**Kick-off: driverless pallet stacker**

We are a small firm that builds warehouse trucks to order, mostly for dairies. Our customers want to move pallets at night without a driver. We expect to build 40 trucks a year. This is a middle-priced product, and a stopped truck costs the customer more than a slightly dearer one.

**Load.** One Euro pallet, 1200 x 800, taken lengthways. Its entry is 100 mm high, with two openings 227.5 mm wide either side of a 145 mm block. Payload is 1200 kg at a load centre of 600 mm.

**Work.** Pallets go between floor places and roller conveyors. Fork tops must reach 1200 mm, fully laden, within 12 s. The conveyors are open below: 110 mm clear above the floor, for 900 mm in from the end.

**Room.** At most 2400 mm long and 950 mm wide, through doorways 2200 mm high. At most 900 kg empty, for the customers' floors and lifts.

**Travel.** 1 m/s laden. Floors change slope by up to 3 %.

**Duty.** At least 3 h between charges, driving half the time, with ten full lifts an hour. Existing 24 V chargers press their collectors on from the side, centred 264 mm above the floor.

**Safety.** ISO 3691-4, with people detected in both directions of travel. Staff must be able to stop the truck from either side and drive it manually.

**Surroundings.** Indoors, 5 to 30 °C, damp floors, no hosing down.

**Service.** Battery and drive must come out on site, with a hoist and hand tools, without cutting a weld.

The designer's answer:

## What 1200 kg at 600 mm asks

The payload weighs 11.8 kN. With a carriage of about 120 kg, the lift carries 13 kN. I measure x from the fork heel toward the tips.

| Layout | At the brief's limits | Verdict |
|---|---|---|
| Counterbalanced | 1250 mm of body behind the forks puts its centre of mass about 625 mm back. 1200 × 600 / 625 = 1150 kg only to balance | Over 900 kg |
| Legs under the forks | The load stands over the leg rollers | Chosen |

The leg pivots sit at x = 604, so the load centre lies 4 mm inside them and hardly changes the load on the drive wheel. The legs end at x = 783 and the rollers are 85 mm high, or 89 mm when tilted, so they pass under the conveyors.

With the load 20 mm off centre, one roller per leg would carry an estimated 7.5 kN, and a bought roller is rated at 700 kg (6.9 kN). Each leg therefore gets a tandem bogie with about 3.8 kN per roller. The leg is solid 120 x 50 bar: 7.5 kN × 702 mm / 50,000 mm³ = 105 MPa where it leaves the floor plate.

## Reaching 1200 mm under a 2200 mm door

A single fixed pair of rails, 1783 mm high, already gives 1280 mm of lift, so a telescopic mast would add rails and rollers for nothing.

A ram that lifts the carriage directly needs 1110 mm of stroke. Even closed it would be longer than that, and its rod end would stand far above the lowered carriage, whose highest point is at 518 mm. A ram under a chain sheave needs half the stroke, 640 mm for the full 1280 mm of lift, at twice the force.

- **Pressure:** 2 × 13 kN / 1963 mm² = 13.2 MPa on the 50 mm rod. The relief valve opens at 160 bar.
- **Speed:** 7 l/min gives about 115 mm/s at the forks.
- **Chain:** 66.7 kN breaking load / 13 kN = 5.1.
- **Guide rollers:** 11.8 kN × 670 / (2 × 375) = 10.5 kN each, about 11 kN with the carriage. On 25.6 mm of tread that presses the S355 rail with 660 MPa, or 740 MPa at a shock of 1.25, of the 750 it bears. Smaller rollers would exceed that.

## Forks 60 mm deep in a 100 mm entry

Each fork is a folded 7.94 mm channel, 180 mm wide, with two 15.88 mm tines inside. The lowered top is at 90 mm. At the heel, 3.5 kN m on a section of about 1.3 × 10⁶ mm⁴ gives 97 MPa at the lower edge, 36 mm from the neutral axis. I estimate 195 MPa at the weld toe, so the toe is ground. With the load 20 mm off centre, both stresses rise by a tenth on one fork.

## One driven wheel that must keep its grip

Two driven wheels steering by speed difference would save the steering gear but need a second traction motor, gearbox and controller. I use one steered wheel, 230 x 70, at x = -600, with a sprung caster on each side.

On a 3 % crest the casters rise 166 × 1038 / 1204 × 0.03 = 4.3 mm. Rigid casters would take load off the drive wheel there. These have 20 mm of stroke, and even at its end they leave the drive wheel an estimated 3.7 kN. The drive stays rigid, so the mast doesn't nod.

| Axis | Needed | Given |
|---|---|---|
| Traction, level, 2 % rolling drag | 385 N × 0.115 m = 44 N m | 84 rated |
| Traction, 3 % slope | 960 N × 0.115 m = 111 N m | 400 peak |
| Steering at standstill | 0.7 × 5 kN × 17.5 mm = 61 N m | 170 rated |
| Lift | 13 kN | 14.5 kN rated |

Gearbox and motor hang in a four-point slewing ring. A 90-tooth ring gear and an 18-tooth pinion steer it through ±95°. A second pinion turns a safety encoder, and a steel lug meets a stop at ±100°.

## Six leads across a turning joint

Slip rings for 350 A are costly and wear, and ±95° doesn't need them. The leads lie in one level loop between a clamp on the chassis and one on the motor, sliding on a rounded rest. At the stops I estimate a bend radius of 74 mm, or 6.2 diameters of the thickest core. The cores are ordered for 6.

The fork cable runs over its own pulley beside the chain. A sprung slide takes up chain stretch. The pressure hose bends at R 75.

## Power and seeing people

A lead-acid battery of 180 Ah would weigh roughly 100 kg more than the 58 kg lithium iron phosphate one and use up most of the 140 kg left below the 900 kg limit. Average draw is 73 / 2 for driving, 9 for control and 4 for lifting: about 50 A, or 3.6 h. Peak draw is 520 A plus 9 for control, and the battery gives 540 A for 10 s.

One safety scanner looks out through a slot in the nose, another between the legs, both 110 mm above the floor. The lowered carriage blocks the rear one. With the carriage down, forks-first travel is therefore held to 0.3 m/s, with a buzzer. The rear scanner sees under a pallet only with the fork tops above 110 + 100 = 210 mm. Between places the truck therefore travels forks first with its fork tops at 300 mm, which leaves 90 mm for sag and tilt. The safety controller reads the fork height and allows 1 m/s only from there to 400 mm. Higher up it holds forks-first travel to 0.3 m/s, because braking tips a raised load forward and takes load off the drive wheel. Driving into a floor pallet needs the forks down, and a scanner on the head would see only the load: each floor place must be marked off as a hazard zone, which the rear scanner checks before the forks go down and the truck enters at 0.3 m/s. Whether that satisfies ISO 3691-4 has still to be assessed. Stop buttons stand on both sides of the deck, and a joystick box on a cord serves for manual driving.

## Pieces at 40 a year

No casting or pressing tool pays at this volume. Plates are laser-cut, then welded. Threads and bores that matter are machined.

| Pieces | Material | Process |
|---|---|---|
| Floor, bulkhead, mast wall, drive deck, caster seats, top caps | S355 | Laser, tap, weld |
| Legs | S355 bar | Saw, mill rebates, weld |
| Rails | S355 mast channel | Saw, drill, tap, weld |
| Forks, tines, fork back, guide plates | S355 | Laser; forks bent, guide plates bored |
| Side walls, skirt | S235 | Laser, roll or bend, weld |
| Hood, deck, top box | DC01 | Laser, roll or bend, weld, powder |
| Drive plate | S355 | Laser, mill three seats in one set-up |
| Ring gear, pinions | 42CrMo4 | Turn, hob, harden, grind bore |
| Crosshead, sheave | C45 | Mill; turn |
| Guide stubs; caps | S355; phosphor bronze | Turn |
| Loop rest, keepers | S235 | Laser, bend |
| Lamp plate | Stainless 304 | Laser, tumble |
| Cable pulley; mast guard | Acetal; polycarbonate | Turn; rout |

Bought: drive motor and gearbox, slewing ring, steering motor, cylinder, hydraulic pack, chain, wheels, casters, battery, controllers and scanners. Paint, zinc and sealed bearings help against the damp; the load rollers' 6204 bearings are ordered with a seal on each side (2RS).

## Building it, and getting back in

1. Weld and paint chassis and carriage; weld and coat the covers.
2. Fit bogies, casters, rear scanner, hydraulic pack and the pre-wired electrical plate.
3. Lower the complete drive in and fasten it with four M12 bolts. Fit the loop rest, hood stay and front scanner.
4. Lower the carriage into the rails, stand the cylinder, hang the chain, bolt on the head.
5. Fit harness, battery and covers.

The battery's leads end in plugs, so it lifts out of its well once the deck is off, on a hoist arm that reaches in below the spot lamp on the mast. The drive lifts out once its leads and those that cross it are disconnected, the loop clamps open and the deck, hood, rest and hood stay removed. A sling can slip on it, so the drive plate has four tapped holes for M8 eye bolts, 220 x 260 mm apart around the steering axis. The drive weighs about 90 kg. I estimate its centre of mass within 20 mm of that axis and 60 mm below the plate's top, so it can't tip over on the hoist. Should two eye bolts take it all, each carries 46 kg of the 95 kg it bears under a slanting sling leg. Sling legs of at least 700 mm clear the motor. The eye bolts aren't in the parts list yet; they must come with the truck and are taken out after lifting.

## Check against the brief

| Target | Verdict |
|---|---|
| 1200 kg at 600 mm | Static strength of legs and forks met: 105 and 107 MPa, where S355 yields at 335 or more. Fatigue of the fork heel weld not shown: to be worked out for the truck's life, then tested. Rail pressure open, see below |
| Pallet entry | Met: tops at 90 mm, forks 180 mm wide, 15 mm inside the openings' outer edges; steering in that closely to be tested |
| Fork tops at 1200 mm in 12 s | Met: 1355 mm at the limit switch; 1200 mm in 9.7 s |
| Under the conveyors | Met: 89 mm high, 783 mm long |
| 2400 x 950, door 2200 | Met: 2141 long over the nose lamp, 833 wide over contacts and side lamp, 1937 high |
| 900 kg | Met on an estimate of 760 kg; to be weighed |
| 1 m/s laden | Met drive end first: 1.5 m/s within rated torque on the level. Met forks first with the fork tops at 300 mm. **Missed** forks first with the carriage lowered: 0.3 m/s. Stopping distance to be tested |
| 3 % slope change | Met: 20 mm under the nose, 375 mm ahead of the wheel, allows 5 %. Side stability in a hollow open, see below |
| 3 h between charges | About 3.6 h on all 180 Ah of a new battery, without steering; usable charge after ageing to be worked out, running time to be tested |
| Charger | Height met: 24 V contacts at 264 mm. Existing chargers with the lithium battery and its pilot contacts to be tested |
| People detected both ways | **Missed** forks first with the carriage lowered; held to 0.3 m/s |
| Rest of ISO 3691-4 | To be tested |
| Stops on both sides, manual driving | Met: a stop button 350 mm to each side of the centre line, a joystick box on a cord |
| Battery and drive out on site | Possible without cutting, with a hoist eye on the battery and eye bolts on the drive; to be tested |
| 5 to 30 °C, damp floors | To be tested |
| Middle price | Not costed |

Still to be settled before release: the rail has almost no reserve against roller pressure under shock. If an off-centre load puts a tenth more on one side, 740 × √1.1 = 776 MPa exceeds the 750. The split must be worked out; if it holds, the truck needs harder rails, or larger rollers in rails with a wider track. The motor cores run close to their bend limit at full lock, 74 mm against 72: measure the loop, and lengthen it if it bends tighter. The casters have no travel below a level floor, so they lift in a hollow, by 4.3 mm at 3 %. Side stability on drive wheel and legs alone must be calculated with the load raised; if it falls short, the casters need downward travel.

Open points, not yet in the model that follows:

- Seeing people forks first with the carriage lowered: holds up release. It takes either a safety sensor that sees past the carriage, or hazard zones that the customer agrees to mark and that pass the ISO 3691-4 assessment. Only the sensor could also allow 1 m/s there; with hazard zones the customer must accept 0.3 m/s.
- Four M8 eye bolts for lifting the drive: to be added to the parts list.

design.py (build123d, millimetres) builds the pieces and their assembly, and ends with product, the parts list, where each made piece names the folder of its shop programs. Its other words: bodies: what moves as one, the first standing still; joins: how the copies of a body hold; joints: a tree, each at 0 in the pose drawn; stops: copies that meet at the end of a range; couples: gears, screws, belts and cables; rolls: how it runs on the floor; springs: their two ends; cables: drawn only; order: each copy with the way it comes from, and how far; show: about six seconds of the product at work; along: threaded on before the wire is fixed; carries: the load of its use; yearly: how many are made in a year; spec: the ratings, loads, sizes and flows of such a product; drives: what moves each axis; tools: tool points with their payload; unit: two parts of one bought reducer or screw. Part 1 of 6:

FILE: design.py
"""Driverless fork-over pallet stacker, 1200 kg, simplex mast.

x runs from the drive end to the fork tips and is 0 at the fork heel; the charging contacts are on the near side, -y.
Pieces that occur once in a weldment share its origin. The carriage and the crosshead are sized fully lowered.
"""

from functools import cache
from math import acos, asin, atan, atan2, cos, degrees, dist, pi, radians, sin, tan

from build123d import *


# Stock gauges
SKIN, SHEET, PLATE, WALL, STOUT, THICK, HEAVY = 1.9, 3.04, 6.35, 7.94, 9.53, 12.7, 15.88
WELD_GAP = 0.2
CLEAR = {3: 3.4, 4: 4.5, 5: 5.5, 6: 6.6, 8: 9, 10: 11, 12: 13.5, 16: 17.5}  # ISO 273 medium
PITCH = {3: 0.5, 4: 0.7, 5: 0.8, 6: 1, 8: 1.25, 10: 1.5, 12: 1.75, 16: 2}
CLINCH_HOLE = 8.7  # for an M6 self-clinching nut
SIDES = (-1, 1)

# Axes
DRIVE_X = -600  # steering axis
STEER_RANGE, STEER_STOP = 95, 100  # the controller's limit and the hard stop
BOGIE_X, LEG_Y = 604, 195
RAM_X = -130
LIFT_STROKE, LIFT_NOW = 1280, 212
RAM_STROKE, RAM_NOW = LIFT_STROKE / 2, LIFT_NOW / 2
PAYLOAD = 1200

# Side walls and deck
BODY_HALF = 395
INNER_HALF = BODY_HALF - WALL
REAR_X, CORNER_X, CORNER_ANGLE, CORNER_R, REAR_R = -85, -152, 35, 75, 20
DECK_Z, DECK_FLAT_X, DECK_R, DECK_SWEEP = 855, -205, 1350, 13.5
LIP_X, LIP_DEPTH, DECK_FLANGE, DECK_GAP = -533, 25, 34, 2
SEAM_X = -597  # where the hood meets a side wall at the skirt
PORT_X, PORT_Z, PORT_SIZE = -363, 711, (82, 44)
MARKER_X, MARKER_Z, MARKER_SIZE, MARKER_PITCH, MARKER_BASE = -330, 787, (104, 44), 76, 8
STOP_X, STOP_Y, STOP_PEG = -323, 350, (-18, 3)
DECK_HOLE_X, DECK_HOLE_D = -335, 6
EYE_X, EYE_Y = -148, 338
CAP_SCREW_X, CAP_SCREW_Y = (-172, -100), 283

# Skirt
SKIRT_HALF, SKIRT_Z, SKIRT_TAIL = BODY_HALF + WELD_GAP + PLATE, 20, 68
NOSE_X, NOSE_HALF, NOSE_R, NOSE_Z, NOSE_SLOPE = -975, 150, 60, 243, 14
SHOULDER_ANGLE, SHOULDER_R, WAIST_SLOPE = 40, 200, 6
SCAN_X, SCAN_Z, SCAN_SLOT = -880, 110, 40
SLOT_END_X = SCAN_X + SKIRT_HALF  # the edge of a 270 degree field
FILLER_X, FILLER_Z = (-453, -195), 339
DRAIN_X, DRAIN_Z, DRAIN_D, VENT_TAIL, VENT_Z = -245, 82, 12, 40, 287
STRIP_Z, STRIP_H, STRIP_T, STRIP_LEAD, STRIP_TAIL = 160, 44, 15, 150, 62
STRIP_SCREW_X, STRIP_SCREW_LEAD, STRIP_SCREW_TAIL, STRIP_SINK = (-587, -437, -287), (125, 85), 42, 1.3
CONTACT_X, CONTACT_Z, CONTACT_SIZE, CONTACT_PITCH, CONTACT_WINDOW, CONTACT_BASE = -318, 264, (276, 128, 22), (214, 30), (130, 60), 6
POWER_STRIP, PILOT_STRIP, POWER_ROWS, PILOT_GRID, CONTACT_T = (170, 26), (70, 20), 92, (100, 30), 3
POWER_FIXINGS, POWER_TERMINAL, PILOT_FIXINGS, PILOT_TERMINAL = (-73, 73), -52, (-23,), 23
FAN_T, FAN_GUARD_T = 25, 2.5
FAN_X, FAN_Z, FAN_PITCH, FAN_BORE, GRILLE_SIZE, GRILLE_PITCH = -290, 275, 105, 112, 144, 128
NOSE_LAMP_Z, STATUS_Z, LAMP_PLATE_Z, LAMP_PLATE, LAMP_PLATE_PITCH = 195, 156, 180, (180, 88), (162, 70)
HATCH = ((-944, 125), (-822, 229), (-842, 120))
HATCH_SCREWS = ((-935, 112), (-836, 203))
HATCH_OPENING, SCANNER_WAY = ((-924, 98), (-852, 160)), 106  # with hatch and hood off the front scanner lifts out here

# Hood
HOOD_X, HOOD_HALF, HOOD_FRONT, HOOD_ANGLE, HOOD_FRONT_R, HOOD_SIDE_R = -838, 392, 178, 40, 250, 110
HOOD_LEAN, HOOD_SLOPE, HOOD_TOP_Z, HOOD_GAP = 5, 19, 785, 1.5
HOOD_TAB_Y, HOOD_TAB, HOOD_TAB_LEAD, HOOD_LEDGE = 72, (24, 10), 4, 25
HOOD_NOTCH = ((-675, 55), (-635, 130))  # under the console
KNOB_X = -720

# Console
CONSOLE_X, CONSOLE_SLOPE, CONSOLE_HALF = -360, 16, 195
TONGUE_ROOT, TONGUE_TIP, TONGUE_HALF, TONGUE_R, TONGUE_SEAM = -182, -342, 112, 90, 1
PANEL_U, PANEL_WINDOW, PANEL_SIZE, PANEL_STUD_PITCH = -140, (236, 200), (262, 238), (200, 220)
DISPLAY_U, DISPLAY_SIZE, DISPLAY_CUTOUT, DISPLAY_PITCH = -135, (84, 140), (64, 112), (72, 128)
BUTTON_U, BUTTON_PITCH, SWITCH_U, SWITCH_PITCH = -55, 55, -222, 47
DEVICE_HOLE = 22.5  # IEC 60947-5-1 panel hole
COIL_D = 16  # over the coiled length of the hand control's cord
CLIP_U, CLIP_V, CLIP_REACH, CLIP_R, CORD_D = -305, -10, 16, 7, 10  # cord grip under the tongue
CRADLE_X, CRADLE_Y, JOYSTICK_BOX, CRADLE_TAB, CRADLE_TAB_R, CRADLE_SIDE_U = -380, -225, (88, 80, 50), (30, 36), 6, 24

# Chassis plates
FLOOR_Z, WELL_R, CASTER_WELL_R = 25, 165, 93
FLOOR_TOP = FLOOR_Z + HEAVY
TRAY_Z, TRAY_X = 140, -470
TRAY_TOP = TRAY_Z + THICK
BULKHEAD_X, BULKHEAD_TOP, BULKHEAD_NOTCH, HARNESS_NOTCH = -400, 785, (340, 30), (316, 754)
BULKHEAD_FACE = BULKHEAD_X - WALL
DRIVE_DECK_Z, DRIVE_DECK_X, DRIVE_OPENING_R, PINION_OPENING_R = 345, -775, 152, 40
DRIVE_DECK_TOP = DRIVE_DECK_Z + HEAVY
GUSSET_Y, GUSSET_X = 216, -700
GUSSET_FACE = GUSSET_Y + THICK / 2
SEAT_Z, SEAT_HALF, SEAT_X, SEAT_CHEEK_Y = 235, 92, -92, 80
SEAT_TOP = SEAT_Z + HEAVY
GROMMET_HOLE, HOSE_GROMMET_HOLE, BOX_GROMMET_HOLE = 30, 50, 22

# Legs and their rollers
LEG_W, LEG_H, LEG_START, LEG_TIP, POCKET = 120, 50, -260, 783, 214
LEG_TOP = FLOOR_Z + LEG_H
LEG_END = BOGIE_X - POCKET / 2
LEG_NOSE_T, LEG_NOSE_Z, CHEEK_Z, CHEEK_STEP_X = 38.1, 36, 20, (440, 455)
LAP, LAP_BEVEL, BEVEL_RUNOUT, BEVEL_OVER = 75, 5, 7, 0.5  # each cheek lies in a rebate of the leg, with a weld groove above and below
ROLLER_D, ROLLER_W, ROLLER_PITCH = 85, 75, 112
AXLE_Z = ROLLER_D / 2
BEARING_BORE, BEARING_D, BEARING_W = 20, 47, 14  # 6204
ROLLER_SHIM_BORE, ROLLER_SHIM_D, ROLLER_SHIM_T = 20.1, 28, 1.2  # DIN 988, leads the roller's side thrust from the inner ring into the rocker
AXLE_END_D, AXLE_COLLAR_D, ROCKER_H, ROCKER_PLAY, PRESS = 17, 25, 40, 0.5, 0.04
ROCKER_Y = LEG_W / 2 - THICK - ROCKER_PLAY - WALL
BOGIE_PIN_D, BUSH_D, RUNNING = 20, 23, 0.05
BOGIE_STOP_R, BOGIE_STOP_D, BOGIE_STOP_L, BOGIE_STOP_HOLE, SPRING_PIN = 30, 12, 20, 16.5, (6, 50)
BOGIE_SWING = degrees(2 * asin((BOGIE_STOP_HOLE - BOGIE_STOP_D) / 4 / BOGIE_STOP_R))

# Casters. Each presses with 480 N on a level floor and with 940 N at the end of its stroke, which still leaves the braked wheel 3.7 kN
# under the rated load. The stroke takes a crest of 14 %, or of 11 % with 5 worn off the drive tyre, so nothing is adjusted
CASTER_X, CASTER_Y, CASTER_D, CASTER_TRAIL, CASTER_STROKE = -470, 285, 100, 36, 20
CASTER_TOP, CASTER_PLATE, CASTER_PLATE_T, CASTER_PITCH, CASTER_SWEEP = 172, 102, 6, 80, 60
CASTER_ARM, CASTER_PIVOT_D, CASTER_STOP_R, CASTER_STOP_D, CASTER_YOKE_Z = 64, 12, 30, 10, (146, 152)
CASTER_SWING = degrees(asin(CASTER_STROKE / CASTER_ARM))
CASTER_SPRING, CASTER_SPRING_AT = (4.5, 28, 102), (8, 40, 56)  # wire, outside, free length; 36 N/mm
CASTER_SPRING_L = CASTER_YOKE_Z[0] - CASTER_SPRING_AT[2]

# Mast and head
RAIL_W, RAIL_H, RAIL_WALL = 103, 45, 15  # rolled channel with parallel flanges, track 73 +-0.5; its web as thick as its flanges
RAIL_X, RAIL_HALF, RAIL_TOP = -133, 258, 1783
RAIL_FACE = RAIL_X - RAIL_W / 2
MAST_WALL_X = RAIL_FACE - WALL
HEAD_SCREW_Z, HEAD_SCREW_PITCH, END_PLATE_H = 1740, (60, 60), 90  # the taps pass between the rail's flanges
CROSSBAR_X, CROSSBAR_TOP, CROSSBAR = -246, 1780, (40, 80, 4)
SHELF_X, SHELF_HALF = -357, 95
BOX_PLATE_X, BOX_PLATE_HALF, BOX_PLATE_TOP = -293, 100, CROSSBAR_TOP + STOUT
BOX_X, BOX_HALF, BOX_KNEE, BOX_TOP_HALF, BOX_H = (-300, -208), 80, 28, 45, 102
BOX_POSTS, POST_D, BOX_SCREW_X, BOX_SCREW_Y, BOX_CABLE_X = ((68, 9), (34, 87)), 10, -272, 50, -268
BOX_FLOOR_TOP, BOX_VENT = BOX_PLATE_TOP + SHEET, (-234, 8, 38, 2)  # x, height, length, width
REAR_LAMP_Z = 1850
SPOT_X, SPOT_Z, SPOT_TILT, SPOT_BOLT_X, SPOT_SWIVEL_Z = -300, 1660, 22, -320, 1730
SPACER_THREAD, PULLER_THREAD, PULLEY_THREAD = 14, 12, 17
GUARD_T, GUARD_HALF, GUARD_Z, GUARD_SCREW_Y, GUARD_SCREW_Z, SPACER_D, SPACER_L = 5, 256, (864, 1684), 235, (914, 1637), 20, 25
DUCT_X, DUCT_W, DUCT_H, DUCT_FLANGE, DUCT_TOP = -162, 22, 14, 32, 1670
DUCT_SCREW_X, DUCT_SCREW_Z, DUCT_SCREW_PITCH, DUCT_SCREWS = -126, 936, 120, 7
DUCT_SCREW_L = 8  # its blind thread stays clear of the guide caps' track on the rail's web
LIMIT_Z, LIMIT_SCREW_Y, LIMIT_PITCH, LIMIT_T, LIMIT_GAP = 1513, -236, 16, 20, 5
LIMIT_LIFT = LIFT_STROKE - 15  # where the switch ends the lift

# Lift
BARREL_D, BARREL_TOP, ROD_D, ROD_SPIGOT, FOOT_SPIGOT = 70, 1045, 50, (30, 16), (25, 14)
ROD_TOP = 1049
BARREL_TAB_Z, BARREL_TAB_PITCH, BARREL_LUG_Z, BARREL_LUG_T, BLEED_Z = 790, 44, 915, 20, 990
SHEAVE_Z, CHAIN_R, CHAIN_T, SHEAVE_D, SHEAVE_W, SHEAVE_GROOVE = 1142, 60, 15, 132, 30, 25  # for leaf chain LH1044
SHEAVE_PIN_D, SHEAVE_BORE = 25, 47  # SL04 5005 roller bearing
CROSSHEAD, CROSSHEAD_SLOT, CROSSHEAD_BASE, CROSSHEAD_R = (50, 60, 120), 36, 22, 10
PULLEY_Y, PULLEY_D, PULLEY_R, PULLEY_W, PULLEY_GROOVE, PULLEY_PIN_D = -81, 92, 43, 16, 7, 20
KEEPER_W, KEEPER_GAP, KEEPER_SCREW, CABLE_KEEPER_LEAN = 24, 3, (36, 1160), 25
HOSE_D, HOSE_R, HOSE_Z, HOSE_WALL_Y, HOSE_DROP_Y = 13.5, 75, 540, 147, 80  # EN 857 2SC DN 6
WIRE_X, WIRE_Y, WIRE_Z, WIRE_BODY, WIRE_PITCH, WIRE_FOOT = -145, 172, 285, 70, 84, 5  # draw-wire encoder

# The fork cable is a continuous-flex type with an aramid core, rated for bends of 7.5 diameters. Its grip on the mast rides on a sprung slide,
# which holds it at 16 to 28 N while the chain stretches by 3 under load and by 21 with wear; a loop hangs between the slide and a fixed grip.
FORK_CABLE_D, CLAMP, CLAMP_PITCH, CLAMP_Z, SLACK_Z, FORK_WAY_Z = 5.5, (34, 15, 25), 22, 410, 375, 455
SLIDE_Z, SLIDE_SIZE, SLIDE_TRAVEL, SLIDE_SLOT_V, SLIDE_PLAY = 470, (40, 160), (-10, 35), 42.5, 0.4
SHOULDER_D, SHOULDER_HEAD, SHOULDER_THREAD, SHOULDER_L = 8, (13, 3.1), 9, (10, 20)  # DIN 923 M6
ANCHOR_U, ANCHOR_V, ANCHOR_PITCH, TENSION_LIFT, TENSION_WIRE, TENSION_D = 32, 40, 85, 16.5, 1, 12
TENSION_SPRING_L = ANCHOR_PITCH + SHOULDER_D
SLACK_Y = PULLEY_Y - 2 * PULLEY_R
SOUNDER_Y, SOUNDER_Z = -125, 730  # faces the forks, through the mast

# Carriage
FORK_L, FORK_W, FORK_H, FORK_TOP, FORK_R = 1150, 180, 60, 90, 12
FORK_FLANK, FORK_TAPER, FORK_TIP_HALF, FORK_TIP_R, FORK_NOSE_T, FORK_NOSE_WALL, TIP_WINDOW_D = 1010, 820, 42, 40, 38.1, 20, 12
FORK_BOTTOM, FORK_UNDER = FORK_TOP - FORK_H, FORK_TOP - WALL
FORK_WINDOW = (210, 96)  # clears the load rollers
BACK_HALF, BACK_TOP, SHANK_X = 285, 440, -75
CAP_TOP, HEEL_TOP = BACK_TOP + WALL, FORK_UNDER + THICK
TINE_Y, TINE_TOP = FORK_W / 2 - WALL - HEAVY / 2, FORK_UNDER - FORK_R
TINE_GAP = 2 * TINE_Y - HEAVY
TINE_STRIP_T, CONDUIT = 4, (6, 1, 990)  # the tube for a tip sensor's lead: diameter, wall, end
SIDE_BAR_X, SIDE_BAR, SIDE_BAR_Z = -42, (25, 20), (25, 432)
BACKREST_TOP, BACKREST_FOOT = (-45, 256), (-18, 52)  # screws that close the fixing holes of a load backrest
# Each guide roller takes 11.0 kN at the rated load, on 25.6 of its tread: 660 MPa in the S355 rail, and 740 at a shock of 1.25, of the 750 that it bears.
GUIDE_Z, GUIDE_H, GUIDE_PLAY = (113, 488), 37, 0.3
GUIDE_PIN, GUIDE_RACE_D, GUIDE_D, GUIDE_RACE_W, GUIDE_W = 35, 50, 72, 29, 28  # NUTR 35 track roller with a cylindrical tread
GUIDE_COLLAR, GUIDE_SHIM, GUIDE_SPIGOT, GUIDE_THREAD = (48, 3.5), (45, 1), 12, 16  # the shim is chosen to give the side play
GUIDE_CAP_D, GUIDE_PILOT, GUIDE_SINK = 44, (24, 8), 1
GUIDE_RACE_Z = GUIDE_COLLAR[1] + GUIDE_SHIM[1]
GUIDE_CAP_Z = GUIDE_RACE_Z + GUIDE_RACE_W
GUIDE_Y = RAIL_HALF - RAIL_WALL - GUIDE_PLAY - GUIDE_H
GUIDE_RIM, LOBE_X, LOBE_L = 30, -178, 40
EAR_X, EAR_Y = -160, 160  # of the carriage cap
CHAIN_SHELF_Z = 330
JUNCTION_Y, JUNCTION_Z, JUNCTION_PITCH = -72, 240, 56
PALLET_EYE_X, PALLET_EYE_Z, TIP_EYE_X, EYE_PITCH, EYE_LENS = -37, 103, 1108, 22, 11  # the pallet eye faces the pallet's cross board

# Drive
WHEEL_D, WHEEL_W, WHEEL_WEB, WHEEL_PILOT, WHEEL_PCD, WHEEL_STUDS = 230, 70, 14, 45, 80, 5
WHEEL_Z = WHEEL_D / 2
GEARBOX_TOP, LAYSHAFT_Y, FIRST_STAGE, BEVEL_STAGE = 300, 75, 62 / 13, 43 / 8
MODULE, GEAR_TEETH, PINION_TEETH, BACKLASH, GEAR_W, PINION_W = 3, 90, 18, 0.2, 24, 26
PINION_Y = MODULE * (GEAR_TEETH + PINION_TEETH) / 2
PINION_Z, PINION_BORE, KEY_W, KEYWAY_TO = GEARBOX_TOP - 1, 20, 6, 12.8  # DIN 6885 key 6 x 6
RING_BORE, RING_RACE, RING_D, RING_PILOT, RING_INNER_PCD, RING_OUTER_PCD, RING_BOLTS = 160, 214, 262, 220, 187, 244, 8
DRIVE_PLATE_X, DRIVE_PLATE_W, DRIVE_BOLT_PITCH = (-165, 133), 420, (200, 370)
DRIVE_EYE_PITCH = (220, 260)  # M8 eye bolts, fitted only to lift the drive
STEER_LUG, STOP_PLATE_R = (20, 90, 30), (79, 102)
DRIVE_PLATE_TOP = DRIVE_DECK_TOP + HEAVY
SERVO_PILOT, SERVO_PITCH, SERVO_FLANGE = 50, 64, 10
MOTOR_Z, MOTOR_TOP, MOTOR_D, MOTOR_PCD, MOTOR_FLANGE, MOTOR_SHAFT = 330, 560, 150, 128, 16, 20
BRAKE_TOP, ENCODER_TOP = 605, 640
STAY_X, STAY_FOOT, STAY_W, STAY_FOOT_W, STAY_SCREW_X, STAY_SCREW_Y = -765, 40, 40, 116, -737, 42
PACK_X, PACK_Y, PACK_Z, PACK_PITCH, PACK_SCREW_Z, PACK_PORT_Y = -475, 290, 555, 82, 576, 336
TANK_X, TANK_Y, TANK_Z = (-575, -412), (215, 380), (368, 512)  # holds 3 l with air above; the ram takes 1.26 l

# Electrics. On the electrical plate u runs toward the near side.
BATTERY_X, BATTERY_HALF, BATTERY_TOP, BATTERY_SCREW_X, BATTERY_SCREW_Y = (-386, -236), 280, 555, (-306, -266), 300
BATTERY_PLUG_Y, BATTERY_PLUG_Z = -275, 578
BATTERY_PLUGS = {"minus": -362, "plus": -338, "charge plus": -296, "charge minus": -280, "pilot": -266}
ISOLATOR_Y, ISOLATOR_BODY, ISOLATOR_PITCH, ISOLATOR_FOOT = -340, (74, 44, 50), (668, 743), 6
SCANNER_BACK, SCANNER_PITCH, SCANNER_SCREW_Z, SCANNER_SOCKETS = 53, (70, 30), 195, (26, (86, 98))
JACK_GAP = 3  # each scanner's mount stands on four jack screws, which level its plane
BRACKET_FOOT, BRACKET_W, BRACKET_SCREW, BRACKET_JACKS = 54, 96, (34, 20), (24, 76)
SCANNER_PLATE, SCANNER_PLATE_Z, SCANNER_JACKS = (144, 84), 186, (124, 64)
PLATE_U, PLATE_Z, PLATE_INSET = (-205, 375), (395, 750), 12
BAND_Z, BAND_WINDOWS, BAND_WINDOW = 580, (-102, 85, 285), (162, 50)
POWER_Z, LOGIC_Z, UNIT_FOOT, UNIT_INSET, PLUG_L = 470, 675, 4, 7, 8
UNITS = {  # u, z, width, height, depth
    "Pump controller": (-128, POWER_Z, 100, 120, 50),
    "Traction controller": (12, POWER_Z, 156, 120, 50),
    "Steering controller": (140, POWER_Z, 90, 120, 50),
    "Main contactor": (335, POWER_Z, 66, 100, 56),
    "Main fuse": (243, POWER_Z, 110, 120, 50),
    "Navigation computer": (-110, LOGIC_Z, 150, 110, 50),
    "Safety controller": (60, LOGIC_Z, 170, 110, 50),
    "Converter": (190, LOGIC_Z, 80, 110, 50),
}
PUMP, TRACTION, STEERING, CONTACTOR, FUSE, NAVIGATION, SAFETY, CONVERTER = UNITS
CORE = {70: 15, 50: 13.5, 35: 12, 25: 10, 6: 6}  # mm2: diameter over the insulation
TOP, FACE, FOOT = 1, 0, -1
PLUS, MINUS, SIGNAL = 14, 31, 44  # lanes, measured from the electrical plate
PORTS = {  # side of the unit, u, lane (on the face: height above the middle), diameter of the cable
    PUMP: {"plus": (TOP, -104, PLUS, CORE[25]), "minus": (TOP, -104, MINUS, CORE[25]), "enable": (TOP, -104, SIGNAL, 4), "CAN in": (TOP, -130, SIGNAL, 5), "CAN out": (FOOT, -110, PLUS, 5),
           "key in": (FOOT, -130, MINUS, 4), "motor plus": (FACE, -104, 36, CORE[25]), "motor minus": (FACE, -126, 36, CORE[25]), "valve": (FACE, -140, 14, 5), "pressure": (FACE, -156, -10, 4)},
    TRACTION: {"plus": (TOP, 62, PLUS, CORE[50]), "minus": (TOP, 62, MINUS, CORE[50]), "torque off": (TOP, 40, SIGNAL, 4), "CAN in": (FOOT, -36, PLUS, 5), "CAN out": (FOOT, 60, PLUS, 5),
               "key in": (FOOT, 40, MINUS, 4), "key out": (FOOT, -16, MINUS, 4), "U": (FACE, -18, 10, CORE[35]), "V": (FACE, 0, 10, CORE[35]), "W": (FACE, 18, 10, CORE[35]), "encoder": (FACE, 60, 45, 6)},
    STEERING: {"plus": (TOP, 160, PLUS, CORE[6]), "minus": (TOP, 160, MINUS, CORE[6]), "torque off": (TOP, 120, SIGNAL, 4), "CAN in": (FOOT, 120, PLUS, 5),
               "key in": (TOP, 142, SIGNAL, 4), "key out": (FOOT, 150, MINUS, 4), "motor": (FACE, PINION_Y, 20, 12), "encoder": (FACE, PINION_Y, 44, 5)},
    CONTACTOR: {"in": (TOP, 343, SIGNAL, CORE[70]), "out": (FACE, 335, -25, CORE[70]), "coils": (FACE, 335, 28, 5)},
    FUSE: {"plus": (FACE, 235, -25, CORE[70]), "minus": (FACE, 267, 12, CORE[70]), "control minus": (TOP, 210, SIGNAL, 4),
           "steering plus": (TOP, 212, PLUS, CORE[6]), "steering minus": (TOP, 212, MINUS, CORE[6]), "traction plus": (TOP, 240, PLUS, CORE[50]), "traction minus": (TOP, 240, MINUS, CORE[50]),
           "pump plus": (TOP, 266, PLUS, CORE[25]), "pump minus": (TOP, 266, MINUS, CORE[25])},
    NAVIGATION: {"rear scanner": (TOP, -150, 12, 5), "antenna": (TOP, -90, SIGNAL, 5), "safety": (TOP, -62, SIGNAL, 5), "battery": (FOOT, -155, MINUS, 5), "CAN": (FOOT, -130, SIGNAL, 5),
                 "supply": (FACE, -62, -19, 5), "display": (FACE, -62, 35, 5), "lamps": (FACE, -62, -45, 4), "front scanner": (FACE, -160, -42, 5)},
    SAFETY: {"rear scanner": (TOP, 0, 20, 5), "height": (TOP, 14, 28, 5), "far stop": (TOP, 28, 36, 5), "navigation": (TOP, 0, SIGNAL, 5),
             "forks": (TOP, 86, 14, FORK_CABLE_D), "near stop": (TOP, 106, 26, 5), "limit": (TOP, 120, 35, 4), "supply": (TOP, 96, SIGNAL, 5),
             "pump": (FOOT, 0, SIGNAL, 4), "traction": (FOOT, 40, SIGNAL, 4), "steering": (FOOT, 120, SIGNAL, 4),
             "brake": (FACE, 30, 20, 5), "speed": (FACE, 46, -9, 6), "hand control": (FACE, 90, 30, CORD_D), "panel": (FACE, 62, 44, 4),
             "angle": (FACE, 2, -30, 5), "angle check": (FACE, 122, 15, 5), "front scanner": (FACE, 118, -5, 5), "contactor": (FACE, 118, -30, 5)},
    CONVERTER: {"key": (FACE, 180, 42, 5), "minus": (FOOT, 210, SIGNAL, 4), "out": (TOP, 180, SIGNAL, 5), "lamps": (FACE, 204, 22, 5),
                "computer": (FACE, 180, -19, 5), "key out": (FOOT, 180, SIGNAL, 4)},
}
BOARD_PLUGS = {"head": (-36, -28), "fan": (-18, -28), "far lamp": (0, -28), "sounder": (18, -28), "near lamp": (36, -28), "supply": (-30, 28), "nose lamp": (8, 28), "status": (30, 28)}
BOARD_U, BOARD_Z, BOARD, BOARD_PITCH, BOARD_LIFT = 292, 680, (110, 80, 1.6), (100, 70), 10

# Service loop of the steered drive. Its six leads are continuous-flex types, rated for bends of 6 diameters, tied one above the other.
# They lie in a level loop between a clamp on the chassis and one on the motor; it opens and closes as the drive steers, and slides on a rest.
# u and v are x and y about the steering axis, turned by LOOP_TURN
LOOP_TURN, LOOP_R, LOOP_APEX, LOOP_Z, LOOP_WEB = 12, 115, 190, 630, 1
LOOP_FIXED, LOOP_MOVING = (90, 65), (8, -55)  # where the loop leaves each clamp
LOOP_LEADS = {lead: PORTS[unit][lead][3] for unit, lead in [*((TRACTION, phase) for phase in "UVW"), (SAFETY, "speed"), (TRACTION, "encoder"), (SAFETY, "brake")]}  # lowest first
LOOP_STACK = sum(LOOP_LEADS.values()) + LOOP_WEB * (len(LOOP_LEADS) - 1)
LOOP_LEVELS = {lead: LOOP_Z + sum(below + LOOP_WEB for below in [*LOOP_LEADS.values()][:k]) + d / 2 for k, (lead, d) in enumerate(LOOP_LEADS.items())}
LOOP_CLAMP, LOOP_CLAMP_PITCH, LOOP_PEG = (20, LOOP_STACK + 26, 20), LOOP_STACK + 11, (4, 3)
LOOP_CLAMP_Z = LOOP_Z + LOOP_STACK / 2
LOOP_TOP = LOOP_CLAMP_Z + LOOP_CLAMP[1] / 2
REST_U, REST_V, REST_SLOPE, REST_KNEE, REST_SHELF_ENDS, REST_NECK = -25, (135, 300), 12, (75, 110), (30, 10), 20
REST_LEG_W, REST_FLARE_Z, REST_FOOT, REST_SCREW, REST_BEND = 40, (520, 590), 38, (24, 22), PLATE + 1
REST_PIN, GLIDE_T, GLIDE_REACH = (4, 16), 0.5, 25
LOOP_FOOT_R, LOOP_FOOT_V, LOOP_FOOT_SCREW, LOOP_FOOT_THREAD, LOOP_FOOT_BEND = (29.3, 51), (-35, 24), (38, 28), 10, 4  # on the brake, against the encoder
RAMP_U, RAMP_LINE, RAMP_DROP = 51, ((73, 0), (46, 58), (-20, 68)), 53  # the motor's cores, from their clamp round the brake

UP, DOWN, FORE, AFT, NEAR, FAR = (0, 0, 1), (0, 0, -1), (-1, 0, 0), (1, 0, 0), (0, -1, 0), (0, 1, 0)
HERE = Location()
CUT = Mode.SUBTRACT


def slope(angle):
    return tan(radians(angle))


# Outlines are lists of corners, (x, y) or (x, y, radius).

def mirrored(half):
    """An outline's half followed by its image across the x axis."""
    return [*half, *((x, -y, *r) for x, y, *r in reversed(half))]


def beside(path, by):
    """The parallel of an open outline, to its left."""
    heads = [atan2(b[1] - a[1], b[0] - a[0]) for a, b in zip(path, path[1:])]
    out = []
    for (x, y, *r), before, after in zip(path, heads[:1] + heads, heads + heads[-1:]):
        turn = (after - before + pi) % (2 * pi) - pi
        way, reach = before + turn / 2, by / cos(turn / 2)
        out.append((x - reach * sin(way), y + reach * cos(way), *(v - by * (1 if turn > 0 else -1) for v in r)))
    return out


def outline(*corners):
    """The face inside a closed outline."""
    with BuildSketch() as sketch:
        with BuildLine():
            FilletPolyline([c[:2] for c in corners], radius=[c[2] if len(c) > 2 else 0 for c in corners], close=True)
        make_face()
    face = sketch.face()
    return face if face.normal_at().Z > 0 else -face


def folded(path, t):
    """The section of a sheet that lies along an open outline, to its left (to its right if t is negative)."""
    return outline(*path, *beside(path, t)[::-1])


def facing(way, *points):
    """Seats whose z points that way; on upright faces their y points up."""
    across = AFT if way in (UP, DOWN) else Vector(UP).cross(Vector(way))
    return [Plane(point, x_dir=across, z_dir=way).location for point in points]


def grid(seat, along, across, lift=0):
    """Four seats at the corners of a rectangle; two, if one pitch is 0."""
    return [seat * Pos(u, v, lift) for u in sorted({-along / 2, along / 2}) for v in sorted({-across / 2, across / 2})]


def circle_of(seat, pcd, count, start=0):
    return [seat * Rot(Z=start + 360 * k / count) * Pos(pcd / 2, 0) for k in range(count)]


def raised(seats, by):
    return [seat * Pos(0, 0, by) for seat in seats]


def ramp(x, z, angle):
    """A seat on the centre plane that rises toward the forks."""
    return Pos(x, 0, z) * Rot(Y=-angle)


# Features; each works on the part that is being built.

def block(x, y, z, r=0, seat=HERE, mode=Mode.ADD):
    """A box between pairs of limits, with its upright edges rounded."""
    with BuildSketch() as sketch:
        RectangleRounded(x[1] - x[0], y[1] - y[0], r) if r else Rectangle(x[1] - x[0], y[1] - y[0])
    extrude(seat * Pos(sum(x) / 2, sum(y) / 2, z[0]) * sketch.sketch, z[1] - z[0], mode=mode)


def bosses(seats, d, height):
    with Locations(*seats):
        Cylinder(d / 2, height, align=(Align.CENTER, Align.CENTER, Align.MIN))


def holes(seats, d, depth):
    with Locations(*seats):
        Cylinder(d / 2, depth, align=(Align.CENTER, Align.CENTER, Align.MAX), mode=CUT)


def blind_threads(seats, d, depth):
    holes(seats, d, depth)
    holes(seats, round(d - PITCH[d], 1), depth + 3 * PITCH[d])


def countersinks(seats, d):
    with Locations(*seats):
        Cone(0, d / 2, d / 2, align=(Align.CENTER, Align.CENTER, Align.MAX), mode=CUT)


def sunk_seats(seats, d, depth):  # for ISO 10642 screws
    holes(seats, d, depth)
    countersinks(seats, 2.24 * d)


def slots(seats, length, width, depth):
    with BuildSketch() as sketch:
        SlotOverall(length, width)
    for seat in seats:
        extrude(seat * sketch.sketch, -depth, mode=CUT)


def turned(*profile, seat=HERE, mode=Mode.ADD):
    """A revolved section, its corners given as (radius, z)."""
    revolve(seat * (Plane.XZ * outline(*profile)), Axis.Z.located(seat), mode=mode)


def span(size, centre=0):
    return centre - size / 2, centre + size / 2


def wrapped(section, along, trim, t):
    """A rolled wall: the outside of a trimmed prism, thickened inward so that every edge is square to the sheet."""
    prism = Solid.extrude(section, along) & trim
    back = section.edges().sort_by(Axis.X)[-1].center()
    skin = [f for f in prism.faces() if abs(f.normal_at().dot(along.normalized())) < 1e-6 and abs(f.normal_at().dot(f.center() - back)) > 1e-3]
    return Solid.thicken(Shell(skin), -t)


def slice_of(section, along, seat):
    """Where a seat's plane cuts a prism."""
    face = (Solid.extrude(section, along) & (seat * Face.make_rect(4000, 4000))).face()
    return face if face.normal_at().Z > 0 else -face


# Lines and seats that several pieces share

SHOULDER_X = NOSE_X + (SKIRT_HALF - NOSE_HALF) / slope(SHOULDER_ANGLE)
SKIRT_CORNER_X = CORNER_X + (SKIRT_HALF - BODY_HALF) * slope(CORNER_ANGLE / 2)
SEAM_Z = NOSE_Z + (SEAM_X - NOSE_X) * slope(NOSE_SLOPE)
DECK_KNEE_X = DECK_FLAT_X - DECK_R * slope(DECK_SWEEP / 2)
LIP_Z = DECK_Z - (DECK_KNEE_X - LIP_X) * slope(DECK_SWEEP)
SEAM_LEAN = degrees(atan((LIP_X - SEAM_X) / (LIP_Z - SEAM_Z)))


def on_tail(along):
    return SKIRT_CORNER_X + along * cos(radians(CORNER_ANGLE)), -SKIRT_HALF + along * sin(radians(CORNER_ANGLE))


def on_shoulder(along):
    return SHOULDER_X - along * cos(radians(SHOULDER_ANGLE)), -SKIRT_HALF + along * sin(radians(SHOULDER_ANGLE))


def waist_z(x):
    return SEAM_Z + (x - SEAM_X) * slope(WAIST_SLOPE)


def on_deck(x, y=0):
    return Pos(DECK_FLAT_X, y, DECK_Z - DECK_R) * Rot(Y=degrees(asin((x - DECK_FLAT_X) / DECK_R))) * Pos(0, 0, DECK_R)


def on_nose(x, y):
    return (x - NOSE_X) / cos(radians(NOSE_SLOPE)), y


def on_hood(x, y=0):
    return (x - LIP_X) / cos(radians(HOOD_SLOPE)), y


SKIRT_CORNER_R = CORNER_R + SKIRT_HALF - BODY_HALF
SKIRT_LINE = mirrored([on_tail(SKIRT_TAIL), (SKIRT_CORNER_X, -SKIRT_HALF, SKIRT_CORNER_R), (SHOULDER_X, -SKIRT_HALF, SHOULDER_R), (NOSE_X, -NOSE_HALF, NOSE_R)])
WALL_LINE = [(REAR_X, -RAIL_HALF), (REAR_X, -BODY_HALF + (REAR_X - CORNER_X) * slope(CORNER_ANGLE), REAR_R), (CORNER_X, -BODY_HALF, CORNER_R), (SEAM_X - 20, -BODY_HALF)]
DECK_LINE = [(MAST_WALL_X, DECK_Z - DECK_FLANGE), (MAST_WALL_X, DECK_Z, 2 * SHEET), (DECK_KNEE_X, DECK_Z, DECK_R), (LIP_X, LIP_Z, 2 * SHEET), (LIP_X - LIP_DEPTH * slope(SEAM_LEAN), LIP_Z - LIP_DEPTH)]
HOOD_LINE = mirrored([(500, -HOOD_HALF), ((HOOD_HALF - HOOD_FRONT) * slope(HOOD_ANGLE), -HOOD_HALF, HOOD_SIDE_R), (0, -HOOD_FRONT, HOOD_FRONT_R)])
BOX_LINE = [(-BOX_HALF, 0), (-BOX_HALF, BOX_KNEE, 2 * SKIN), (-BOX_TOP_HALF, BOX_H, 2 * SKIN), (BOX_TOP_HALF, BOX_H, 2 * SKIN), (BOX_HALF, BOX_KNEE, 2 * SKIN), (BOX_HALF, 0)]
FORK_TIP_LINE = mirrored([(FORK_FLANK + WALL, -FORK_W / 2 + FORK_R + WALL), (FORK_L, -FORK_TIP_HALF, FORK_TIP_R)])

NOSE = ramp(NOSE_X, NOSE_Z - 2, NOSE_SLOPE)  # the nose plate lies 2 under the skirt's rim
HOOD_FOOT = Pos((NOSE * Pos(*on_nose(HOOD_X, 0))).position) * Rot(Y=HOOD_LEAN)
HOOD_TOP = ramp(LIP_X, HOOD_TOP_Z, HOOD_SLOPE)
CONSOLE = Pos((on_deck(CONSOLE_X) * Pos(0, 0, -SHEET - 0.1)).position) * Rot(Y=-CONSOLE_SLOPE)
PANEL = CONSOLE * Pos(0, 0, -SHEET)
CRADLE = on_deck(CRADLE_X, CRADLE_Y)
ELECTRICS = facing(FORE, (BULKHEAD_FACE - PLATE, 0, 0))[0]
DRIVE = Pos(DRIVE_X, 0, 0)
CARRIAGE = Pos(0, 0, LIFT_NOW)
RAM = Pos(RAM_X, 0, RAM_NOW)
SPOT = facing(FORE, (SPOT_X, 0, SPOT_Z))[0] * Rot(X=SPOT_TILT)

SIDE_MARKERS = [facing((0, side, 0), (MARKER_X, side * BODY_HALF, MARKER_Z))[0] for side in SIDES]
NOSE_MARKER, STATUS, LAMP_PLATE_SEAT = facing(FORE, *((NOSE_X - SKIN, 0, z) for z in (NOSE_LAMP_Z, STATUS_Z, LAMP_PLATE_Z)))
REAR_MARKER, = facing(AFT, (BOX_X[1] + SHEET, 0, REAR_LAMP_Z))
CONTACTS, = facing(NEAR, (CONTACT_X, -SKIRT_HALF, CONTACT_Z))
POWER_STRIPS = grid(HERE, 0, POWER_ROWS, CONTACT_SIZE[2])
PILOT_STRIPS = [seat * Rot(Z=180 * (seat.position.X > 0)) for seat in grid(HERE, *PILOT_GRID, CONTACT_SIZE[2])]
FIXING_SEATS = [strip * Pos(u, 0) for strips, places in ((POWER_STRIPS, POWER_FIXINGS), (PILOT_STRIPS, PILOT_FIXINGS)) for strip in strips for u in places]
TERMINAL_SEATS = [strip * Pos(u, 0) for strips, u in ((POWER_STRIPS, POWER_TERMINAL), (PILOT_STRIPS, PILOT_TERMINAL)) for strip in strips]
GRILLE, = facing(FAR, (FAN_X, SKIRT_HALF, FAN_Z))
FAN, = facing(NEAR, (FAN_X, INNER_HALF, FAN_Z))
TAIL_WAY = (sin(radians(CORNER_ANGLE)), -cos(radians(CORNER_ANGLE)), 0)
STRIP_SEATS = raised([
    *facing((-sin(radians(SHOULDER_ANGLE)), -cos(radians(SHOULDER_ANGLE)), 0), *((*on_shoulder(s), STRIP_Z) for s in STRIP_SCREW_LEAD)),
    *facing(NEAR, *((x, -SKIRT_HALF, STRIP_Z) for x in STRIP_SCREW_X)),
    *facing(TAIL_WAY, (*on_tail(STRIP_SCREW_TAIL), STRIP_Z))], STRIP_T)
STRIP_BOLTS, STRIP_SCREWS = STRIP_SEATS[:2], STRIP_SEATS[2:]  # with nuts on the shoulder; into the side wall behind the rest
VENT, = facing(TAIL_WAY, (*on_tail(VENT_TAIL), VENT_Z))
FAR_VENT, = facing((TAIL_WAY[0], -TAIL_WAY[1], 0), (VENT.position.X, -VENT.position.Y, VENT_Z))
HATCH_SEATS = [NOSE * Pos(*on_nose(x, side * y), SHEET) for x, y in HATCH_SCREWS for side in SIDES]
KNOB = HOOD_TOP * Pos(*on_hood(KNOB_X))
STOPS = [on_deck(STOP_X, side * STOP_Y) for side in SIDES]
BUTTONS = [PANEL * Pos(BUTTON_U, k * BUTTON_PITCH) for k in (-1, 0, 1)]
RESET, SELECTOR, START, KEY = [PANEL * Pos(SWITCH_U, (k - 1.5) * SWITCH_PITCH) for k in range(4)]
DISPLAY = PANEL * Pos(DISPLAY_U, 0)
PANEL_STUDS = grid(CONSOLE * Pos(PANEL_U, 0) * Rot(X=180), *PANEL_STUD_PITCH)
CORD_CLIP = CONSOLE * Pos(CLIP_U, CLIP_V) * Rot(X=180)
CONSOLE_STUDS = [*PANEL_STUDS, CORD_CLIP]
DECK_SEATS = grid(facing(AFT, (RAIL_FACE, 0, DECK_Z - 22))[0], 300, 0)

BOGIES = [Pos(BOGIE_X, side * LEG_Y, AXLE_Z) for side in SIDES]
AXLES = [bogie * Pos(end * ROLLER_PITCH / 2, 0, 0) * Rot(X=-90) for bogie in BOGIES for end in SIDES]
CHEEK_Y = (LEG_W - THICK) / 2
CASTERS = [Pos(CASTER_X, side * CASTER_Y, 0) for side in SIDES]
CASTER_SEATS = [seat for caster in CASTERS for seat in grid(caster * Pos(0, 0, CASTER_TOP - CASTER_PLATE_T) * Rot(X=180), CASTER_PITCH, CASTER_PITCH)]
CASTER_PIVOT = Pos(CASTER_TRAIL - CASTER_ARM, 0, CASTER_D / 2) * Rot(X=90)
CASTER_AXLE = CASTER_PIVOT * Pos(CASTER_ARM, 0)
CASTER_SPRING_SEATS = grid(Pos(CASTER_SPRING_AT[0], 0, CASTER_SPRING_AT[2]), 0, 2 * CASTER_SPRING_AT[1])
FRONT_SCANNER = Pos(SCAN_X, 0, SCAN_Z) * Rot(Z=180)
SCANNER_MOUNT, = facing(AFT, (RAIL_FACE + JACK_GAP + PLATE, 0, SCANNER_PLATE_Z))
REAR_SCANNER = Pos(SCANNER_MOUNT.position.X + SCANNER_BACK, 0, SCAN_Z)
SCANNER_SEATS = grid(facing(FORE, (-SCANNER_BACK, 0, SCANNER_SCREW_Z - SCAN_Z))[0], *SCANNER_PITCH)
BRACKET_X = SCAN_X + SCANNER_BACK
BRACKET_MOUNT = Pos(BRACKET_X + BRACKET_SCREW[0], 0, FLOOR_TOP + JACK_GAP + PLATE)
BRACKET_SEATS = grid(BRACKET_MOUNT, 0, 2 * BRACKET_SCREW[1])
SCANNER_CLAMPS = grid(SCANNER_MOUNT, SCANNER_JACKS[0], 0)
JACK_SEATS = [*grid(BRACKET_MOUNT, *BRACKET_JACKS), *grid(SCANNER_MOUNT, *SCANNER_JACKS)]
SCANNER_LEADS = [[scanner * seat for seat in facing(FAR, *((-SCANNER_SOCKETS[0], 51, z) for z in SCANNER_SOCKETS[1]))] for scanner in (HERE, FRONT_SCANNER, REAR_SCANNER)]
SENSOR_WAY = REAR_SCANNER.position.X - SCANNER_SOCKETS[0], SCAN_Z + sum(SCANNER_SOCKETS[1]) / 2
ISOLATOR_SEATS = facing(AFT, *((BULKHEAD_X + ISOLATOR_FOOT, ISOLATOR_Y, z) for z in ISOLATOR_PITCH))
BATTERY_SEATS = facing(UP, *((x, side * BATTERY_SCREW_Y, TRAY_TOP + 6) for x in BATTERY_SCREW_X for side in SIDES))

DRIVE_SEATS = grid(Pos(0, 0, DRIVE_PLATE_TOP), *DRIVE_BOLT_PITCH)
DRIVE_EYE_SEATS = grid(Pos(0, 0, DRIVE_PLATE_TOP), *DRIVE_EYE_PITCH)
OUTER_RING_SEATS = circle_of(Pos(0, 0, DRIVE_PLATE_TOP), RING_OUTER_PCD, RING_BOLTS, 180 / RING_BOLTS)
INNER_RING_SEATS = circle_of(Pos(0, 0, DRIVE_DECK_TOP), RING_INNER_PCD, RING_BOLTS, 180 / RING_BOLTS)
LUG_SEATS, PLAIN_INNER_SEATS = INNER_RING_SEATS[3:5], [*INNER_RING_SEATS[:3], *INNER_RING_SEATS[5:]]
STOP_PLATE_SEATS, PLAIN_OUTER_SEATS = OUTER_RING_SEATS[::RING_BOLTS - 1], OUTER_RING_SEATS[1:-1]
MOTOR_SEATS = circle_of(Pos(0, 0, MOTOR_Z + MOTOR_FLANGE), MOTOR_PCD, 4, 45)
SERVOS = [Pos(0, side * PINION_Y, 0) * Rot(Z=-side * 90) for side in SIDES]
SERVO_SEATS = grid(Pos(0, 0, DRIVE_PLATE_TOP + SERVO_FLANGE), SERVO_PITCH, SERVO_PITCH)
HUB, = facing(NEAR, (0, 0, WHEEL_Z))
STUD_SEATS = circle_of(HUB * Pos(0, 0, WHEEL_WEB / 2), WHEEL_PCD, WHEEL_STUDS, 90)
STAY_SEATS = facing(UP, *((STAY_SCREW_X - DRIVE_X, side * STAY_SCREW_Y, DRIVE_PLATE_TOP + PLATE) for side in SIDES))
LOOP = Rot(Z=LOOP_TURN)
LOOP_CLAMPS = [LOOP * seat for seat in (*facing(FORE, (LOOP_FIXED[0] + LOOP_CLAMP[2] / 2, LOOP_FIXED[1] - LOOP_CLAMP[0] / 2, LOOP_CLAMP_Z)),
                                        *facing(NEAR, (LOOP_MOVING[0] + LOOP_CLAMP[0] / 2, LOOP_MOVING[1] + LOOP_CLAMP[2] / 2, LOOP_CLAMP_Z)))]
LOOP_CLAMP_SEATS = [seat for clamp in LOOP_CLAMPS for seat in grid(clamp, 0, LOOP_CLAMP_PITCH, LOOP_CLAMP[2])]
REST_PIN_SEAT = LOOP * Pos(REST_U - REST_SCREW[0], REST_V[0] + REST_LEG_W / 2, DRIVE_PLATE_TOP + PLATE)
REST_SEATS = grid(REST_PIN_SEAT, 0, REST_SCREW[1])
LOOP_FOOT_SEATS = grid(LOOP * Pos(LOOP_FOOT_SCREW[0], 0, BRAKE_TOP + SHEET), 0, LOOP_FOOT_SCREW[1])
PACK_PORT, = facing(AFT, (BULKHEAD_X, PACK_PORT_Y, HOSE_Z))
PACK_SEATS = grid(facing(AFT, (BULKHEAD_X, PACK_Y, PACK_SCREW_Z))[0], PACK_PITCH, 0)
PLATE_SEATS = [ELECTRICS * Pos(u, z) for u in (PLATE_U[0] + PLATE_INSET, PLATE_U[1] - PLATE_INSET) for z in (PLATE_Z[0] + PLATE_INSET, PLATE_Z[1] - PLATE_INSET)]
UNIT_SEATS = [Pos(u + side * (w / 2 - UNIT_INSET), z + side * (h / 2 - UNIT_INSET), UNIT_FOOT) for u, z, w, h, _ in UNITS.values() for side in SIDES]
BOARD_SEATS = grid(Pos(BOARD_U, BOARD_Z), *BOARD_PITCH)

BARREL_SEATS = grid(facing(FORE, (MAST_WALL_X, 0, BARREL_TAB_Z))[0], BARREL_TAB_PITCH, 0)
WIRE_BODY_Y = WIRE_Y + 8 - WIRE_BODY / 2
WIRE_SEATS = grid(facing(AFT, (RAIL_FACE + WIRE_FOOT, WIRE_BODY_Y, WIRE_Z))[0], 0, WIRE_PITCH)
WIRE_EYE, = facing(DOWN, (WIRE_X, WIRE_Y, BACK_TOP))

CABLE_WAYS = {"head": (-366, 769), "forks": (SLACK_Y, FORK_WAY_Z), "sensors": (112, SENSOR_WAY[1])}
GROMMET_SEATS = facing(FORE, *((MAST_WALL_X, y, z) for y, z in CABLE_WAYS.values()))
HOSE_GROMMET, = facing(FORE, (MAST_WALL_X, HOSE_WALL_Y, HOSE_Z))
MAST_CLAMP, SLIDE, SOUNDER = facing(AFT, (RAIL_FACE, SLACK_Y, CLAMP_Z), (RAIL_FACE, PULLEY_Y, SLIDE_Z), (RAIL_FACE, SOUNDER_Y, SOUNDER_Z))
SLIDE_CLAMP = SLIDE * Pos(0, 0, STOUT)
SLIDE_GUIDES = grid(SLIDE * Pos(0, sum(SLIDE_TRAVEL) / 2), 0, 2 * SLIDE_SLOT_V)
SLIDE_ANCHOR, WALL_ANCHOR = SLIDE_CLAMP * Pos(ANCHOR_U, ANCHOR_V), SLIDE * Pos(ANCHOR_U, ANCHOR_V - ANCHOR_PITCH)
TENSION_SPRING = WALL_ANCHOR * Pos(0, -SHOULDER_D / 2, TENSION_LIFT) * Rot(X=-90)
SHELF_CLAMP, = facing(FORE, (SHANK_X, PULLEY_Y, CHAIN_SHELF_Z + HEAVY / 2))
BOX_GROMMET, = facing(DOWN, (BOX_CABLE_X, 0, CROSSBAR_TOP - PLATE))
SHEAVE, = facing(NEAR, (0, 0, SHEAVE_Z))
SPIGOT_SCREW, = facing(AFT, (CROSSHEAD[0] / 2, 0, ROD_TOP + ROD_SPIGOT[1] / 2))
PIN_SCREW, = facing(UP, (0, (CROSSHEAD[1] + CROSSHEAD_SLOT) / 4, ROD_TOP + CROSSHEAD[2]))
KEEPER_SEATS = [seat for side in SIDES for seat in grid(facing((0, side, 0), (0, side * CROSSHEAD[1] / 2, KEEPER_SCREW[1]))[0], KEEPER_SCREW[0], 0)]
ANCHORS = [Pos(RAM_X - CHAIN_R, 0, BARREL_LUG_Z + BARREL_LUG_T), CARRIAGE * Pos(RAM_X + CHAIN_R, 0, CHAIN_SHELF_Z + HEAVY)]
GUIDES = [facing((0, side, 0), (RAIL_X, side * GUIDE_Y, z))[0] for side in SIDES for z in GUIDE_Z]
JUNCTION, = facing(FORE, (-THICK, JUNCTION_Y, JUNCTION_Z))
INNER_TINE_FACE = LEG_Y - TINE_Y - HEAVY / 2
PALLET_EYE, = facing(NEAR, (PALLET_EYE_X, INNER_TINE_FACE, PALLET_EYE_Z))
TIP_EYE = Pos(TIP_EYE_X, 0, FORK_UNDER) * Rot(X=180)
OUTER_TINE_FACE = LEG_Y + TINE_Y + HEAVY / 2
BACKREST_SEATS = [*facing(UP, *((BACKREST_TOP[0], side * BACKREST_TOP[1], CAP_TOP) for side in SIDES)),
                  *(facing((0, side, 0), (BACKREST_FOOT[0], side * OUTER_TINE_FACE, BACKREST_FOOT[1]))[0] for side in SIDES)]
CONDUIT_Y, CONDUIT_Z = LEG_Y - (TINE_GAP - CONDUIT[0]) / 2, FORK_UNDER - CONDUIT[0] / 2

HEAD_SEATS = [seat for side in SIDES for seat in grid(facing((0, side, 0), (RAIL_X, side * (RAIL_HALF + WALL), HEAD_SCREW_Z))[0], *HEAD_SCREW_PITCH)]
SPACERS = facing(FORE, *((RAIL_FACE, side * GUARD_SCREW_Y, z) for side in SIDES for z in GUARD_SCREW_Z))
DUCT_SEATS = facing(NEAR, *((DUCT_SCREW_X, -RAIL_HALF - SKIN, DUCT_SCREW_Z + k * DUCT_SCREW_PITCH) for k in range(DUCT_SCREWS)))
LIMIT_SEATS = grid(facing(FORE, (RAIL_FACE, LIMIT_SCREW_Y, LIMIT_Z))[0], 0, LIMIT_PITCH)
CAP_SEATS = facing(UP, *((x, side * CAP_SCREW_Y, DECK_Z) for side in SIDES for x in CAP_SCREW_X))
BOX_SEATS = facing(DOWN, *((BOX_SCREW_X, side * BOX_SCREW_Y, CROSSBAR_TOP - PLATE) for side in SIDES))
POST_SEATS = facing(FORE, *((BOX_X[1], side * y, BOX_FLOOR_TOP + z) for y, z in BOX_POSTS for side in SIDES))
POST_L = BOX_X[1] - BOX_X[0]
ANTENNA = Pos(sum(BOX_X) / 2, 0, BOX_FLOOR_TOP + BOX_H)
RAILS = [Pos(RAIL_X, -RAIL_HALF, 0), Pos(RAIL_X, RAIL_HALF, 0) * Rot(Z=180)]


# Chassis weldment

def make_floor():
    with BuildPart() as floor:
        rim = beside(SKIRT_LINE, -PLATE - WELD_GAP)
        extrude(Pos(0, 0, FLOOR_Z) * outline(*rim), HEAVY)
        for side in SIDES:
            block((LEG_START, 0), span(LEG_W + 2 * WELD_GAP, side * LEG_Y), (0, LEG_TOP), mode=CUT)
        holes([DRIVE * Pos(0, 0, FLOOR_TOP)], 2 * WELL_R, HEAVY)
        holes(raised(CASTERS, FLOOR_TOP), 2 * CASTER_WELL_R, HEAVY)
        holes(BRACKET_SEATS, 8, PLATE + JACK_GAP + HEAVY)
    return floor.part


def make_leg():
    shoulder, depth = LEG_END - LAP, LAP_BEVEL + BEVEL_OVER
    with BuildPart() as leg:
        block((LEG_START, LEG_END), span(LEG_W), (0, LEG_H))
        for side in SIDES:
            block((shoulder, LEG_END), span(THICK, side * CHEEK_Y), (0, LEG_H), mode=CUT)
            grooves = facing((0, side, 0), *((shoulder + BEVEL_RUNOUT, side * (LEG_W / 2 - THICK), z) for z in (-BEVEL_OVER, LEG_H + BEVEL_OVER)))
            countersinks(grooves, 2 * depth)
            for groove in grooves:
                extrude(groove * (Plane.YZ * outline((-depth, 0), (0, -depth), (depth, 0))), LAP, dir=AFT, mode=CUT)
    return leg.part


def make_leg_cheek():
    """Origin on the bogie pin."""
    end, top, flush, low = POCKET / 2, LEG_TOP - AXLE_Z, FLOOR_Z - AXLE_Z, CHEEK_Z - AXLE_Z
    tail = WELD_GAP - end - LAP
    with BuildPart() as cheek:
        side = outline((tail, flush), (CHEEK_STEP_X[0] - BOGIE_X, flush), (CHEEK_STEP_X[1] - BOGIE_X, low), (end / 3, low), (end, LEG_NOSE_Z - AXLE_Z), (end, top), (tail, top))
        extrude(Plane.XZ * side, THICK / 2, both=True)
        holes(facing(NEAR, (0, -THICK / 2, 0)), BOGIE_PIN_D, THICK)
        holes(facing(NEAR, (-BOGIE_STOP_R, -THICK / 2, 0)), BOGIE_STOP_D - 0.03, THICK)
        holes(facing(UP, (0, 0, top)), SPRING_PIN[0], LEG_TOP - CHEEK_Z)
    return cheek.part


def make_leg_nose():
    length = LEG_TIP - BOGIE_X - POCKET / 2
    with BuildPart() as nose:
        extrude(outline(*mirrored([(0, -LEG_W / 2), (length / 3, -LEG_W / 2, 40), (length, -LEG_W / 4, 35)])), LEG_NOSE_T)
    return nose.part


def make_mast_wall():
    with BuildPart() as wall:
        block((MAST_WALL_X, RAIL_FACE), span(2 * INNER_HALF), (FLOOR_TOP, DECK_Z))
        for side in SIDES:
            block((LEG_START, 0), span(LEG_W + 2 * WELD_GAP, side * LEG_Y), (0, LEG_TOP), mode=CUT)
        holes(GROMMET_SEATS, GROMMET_HOLE, WALL)
        holes([HOSE_GROMMET], HOSE_GROMMET_HOLE, WALL)
        holes([*raised(WIRE_SEATS, -WIRE_FOOT), *grid(MAST_CLAMP, CLAMP_PITCH, 0)], 5, WALL)
        holes([*SLIDE_GUIDES, WALL_ANCHOR], 6, WALL)
        holes([SOUNDER], DEVICE_HOLE, WALL)
        holes(SCANNER_CLAMPS, 6, PLATE + JACK_GAP + WALL)
        holes(raised([REAR_SCANNER * seat for seat in SCANNER_SEATS], PLATE + JACK_GAP + WALL), 14, WALL)  # room for the heads of the scanner's screws
        holes(DECK_SEATS, CLEAR[6], WALL)
        holes(BARREL_SEATS, CLEAR[8], WALL)
    return wall.part


def rail(near):
    with BuildPart() as channel:
        block(span(RAIL_W), (0, RAIL_H), (LEG_TOP, RAIL_TOP))
        block(span(RAIL_W - 2 * RAIL_WALL), (RAIL_WALL, RAIL_H), (LEG_TOP, RAIL_TOP), mode=CUT)
        own = RAILS[0].inverse()
        holes([own * seat for seat in HEAD_SEATS[:4]], 10, WALL + RAIL_WALL)
        if near:
            blind_threads([own * seat for seat in raised(DUCT_SEATS, -SKIN)], 5, DUCT_SCREW_L)
            blind_threads([own * seat for seat in LIMIT_SEATS], 4, 6.5)
    return channel.part


def make_near_rail():
    return rail(True)


def make_far_rail():
    return rail(False)


def make_guard_spacer():
    with BuildPart() as spacer:
        turned((0, 0), (SPACER_D / 2 - 1, 0), (SPACER_D / 2, 1), (SPACER_D / 2, SPACER_L - 0.5), (SPACER_D / 2 - 0.5, SPACER_L), (0, SPACER_L))
        blind_threads([Pos(0, 0, SPACER_L)], 8, SPACER_THREAD)
    return spacer.part
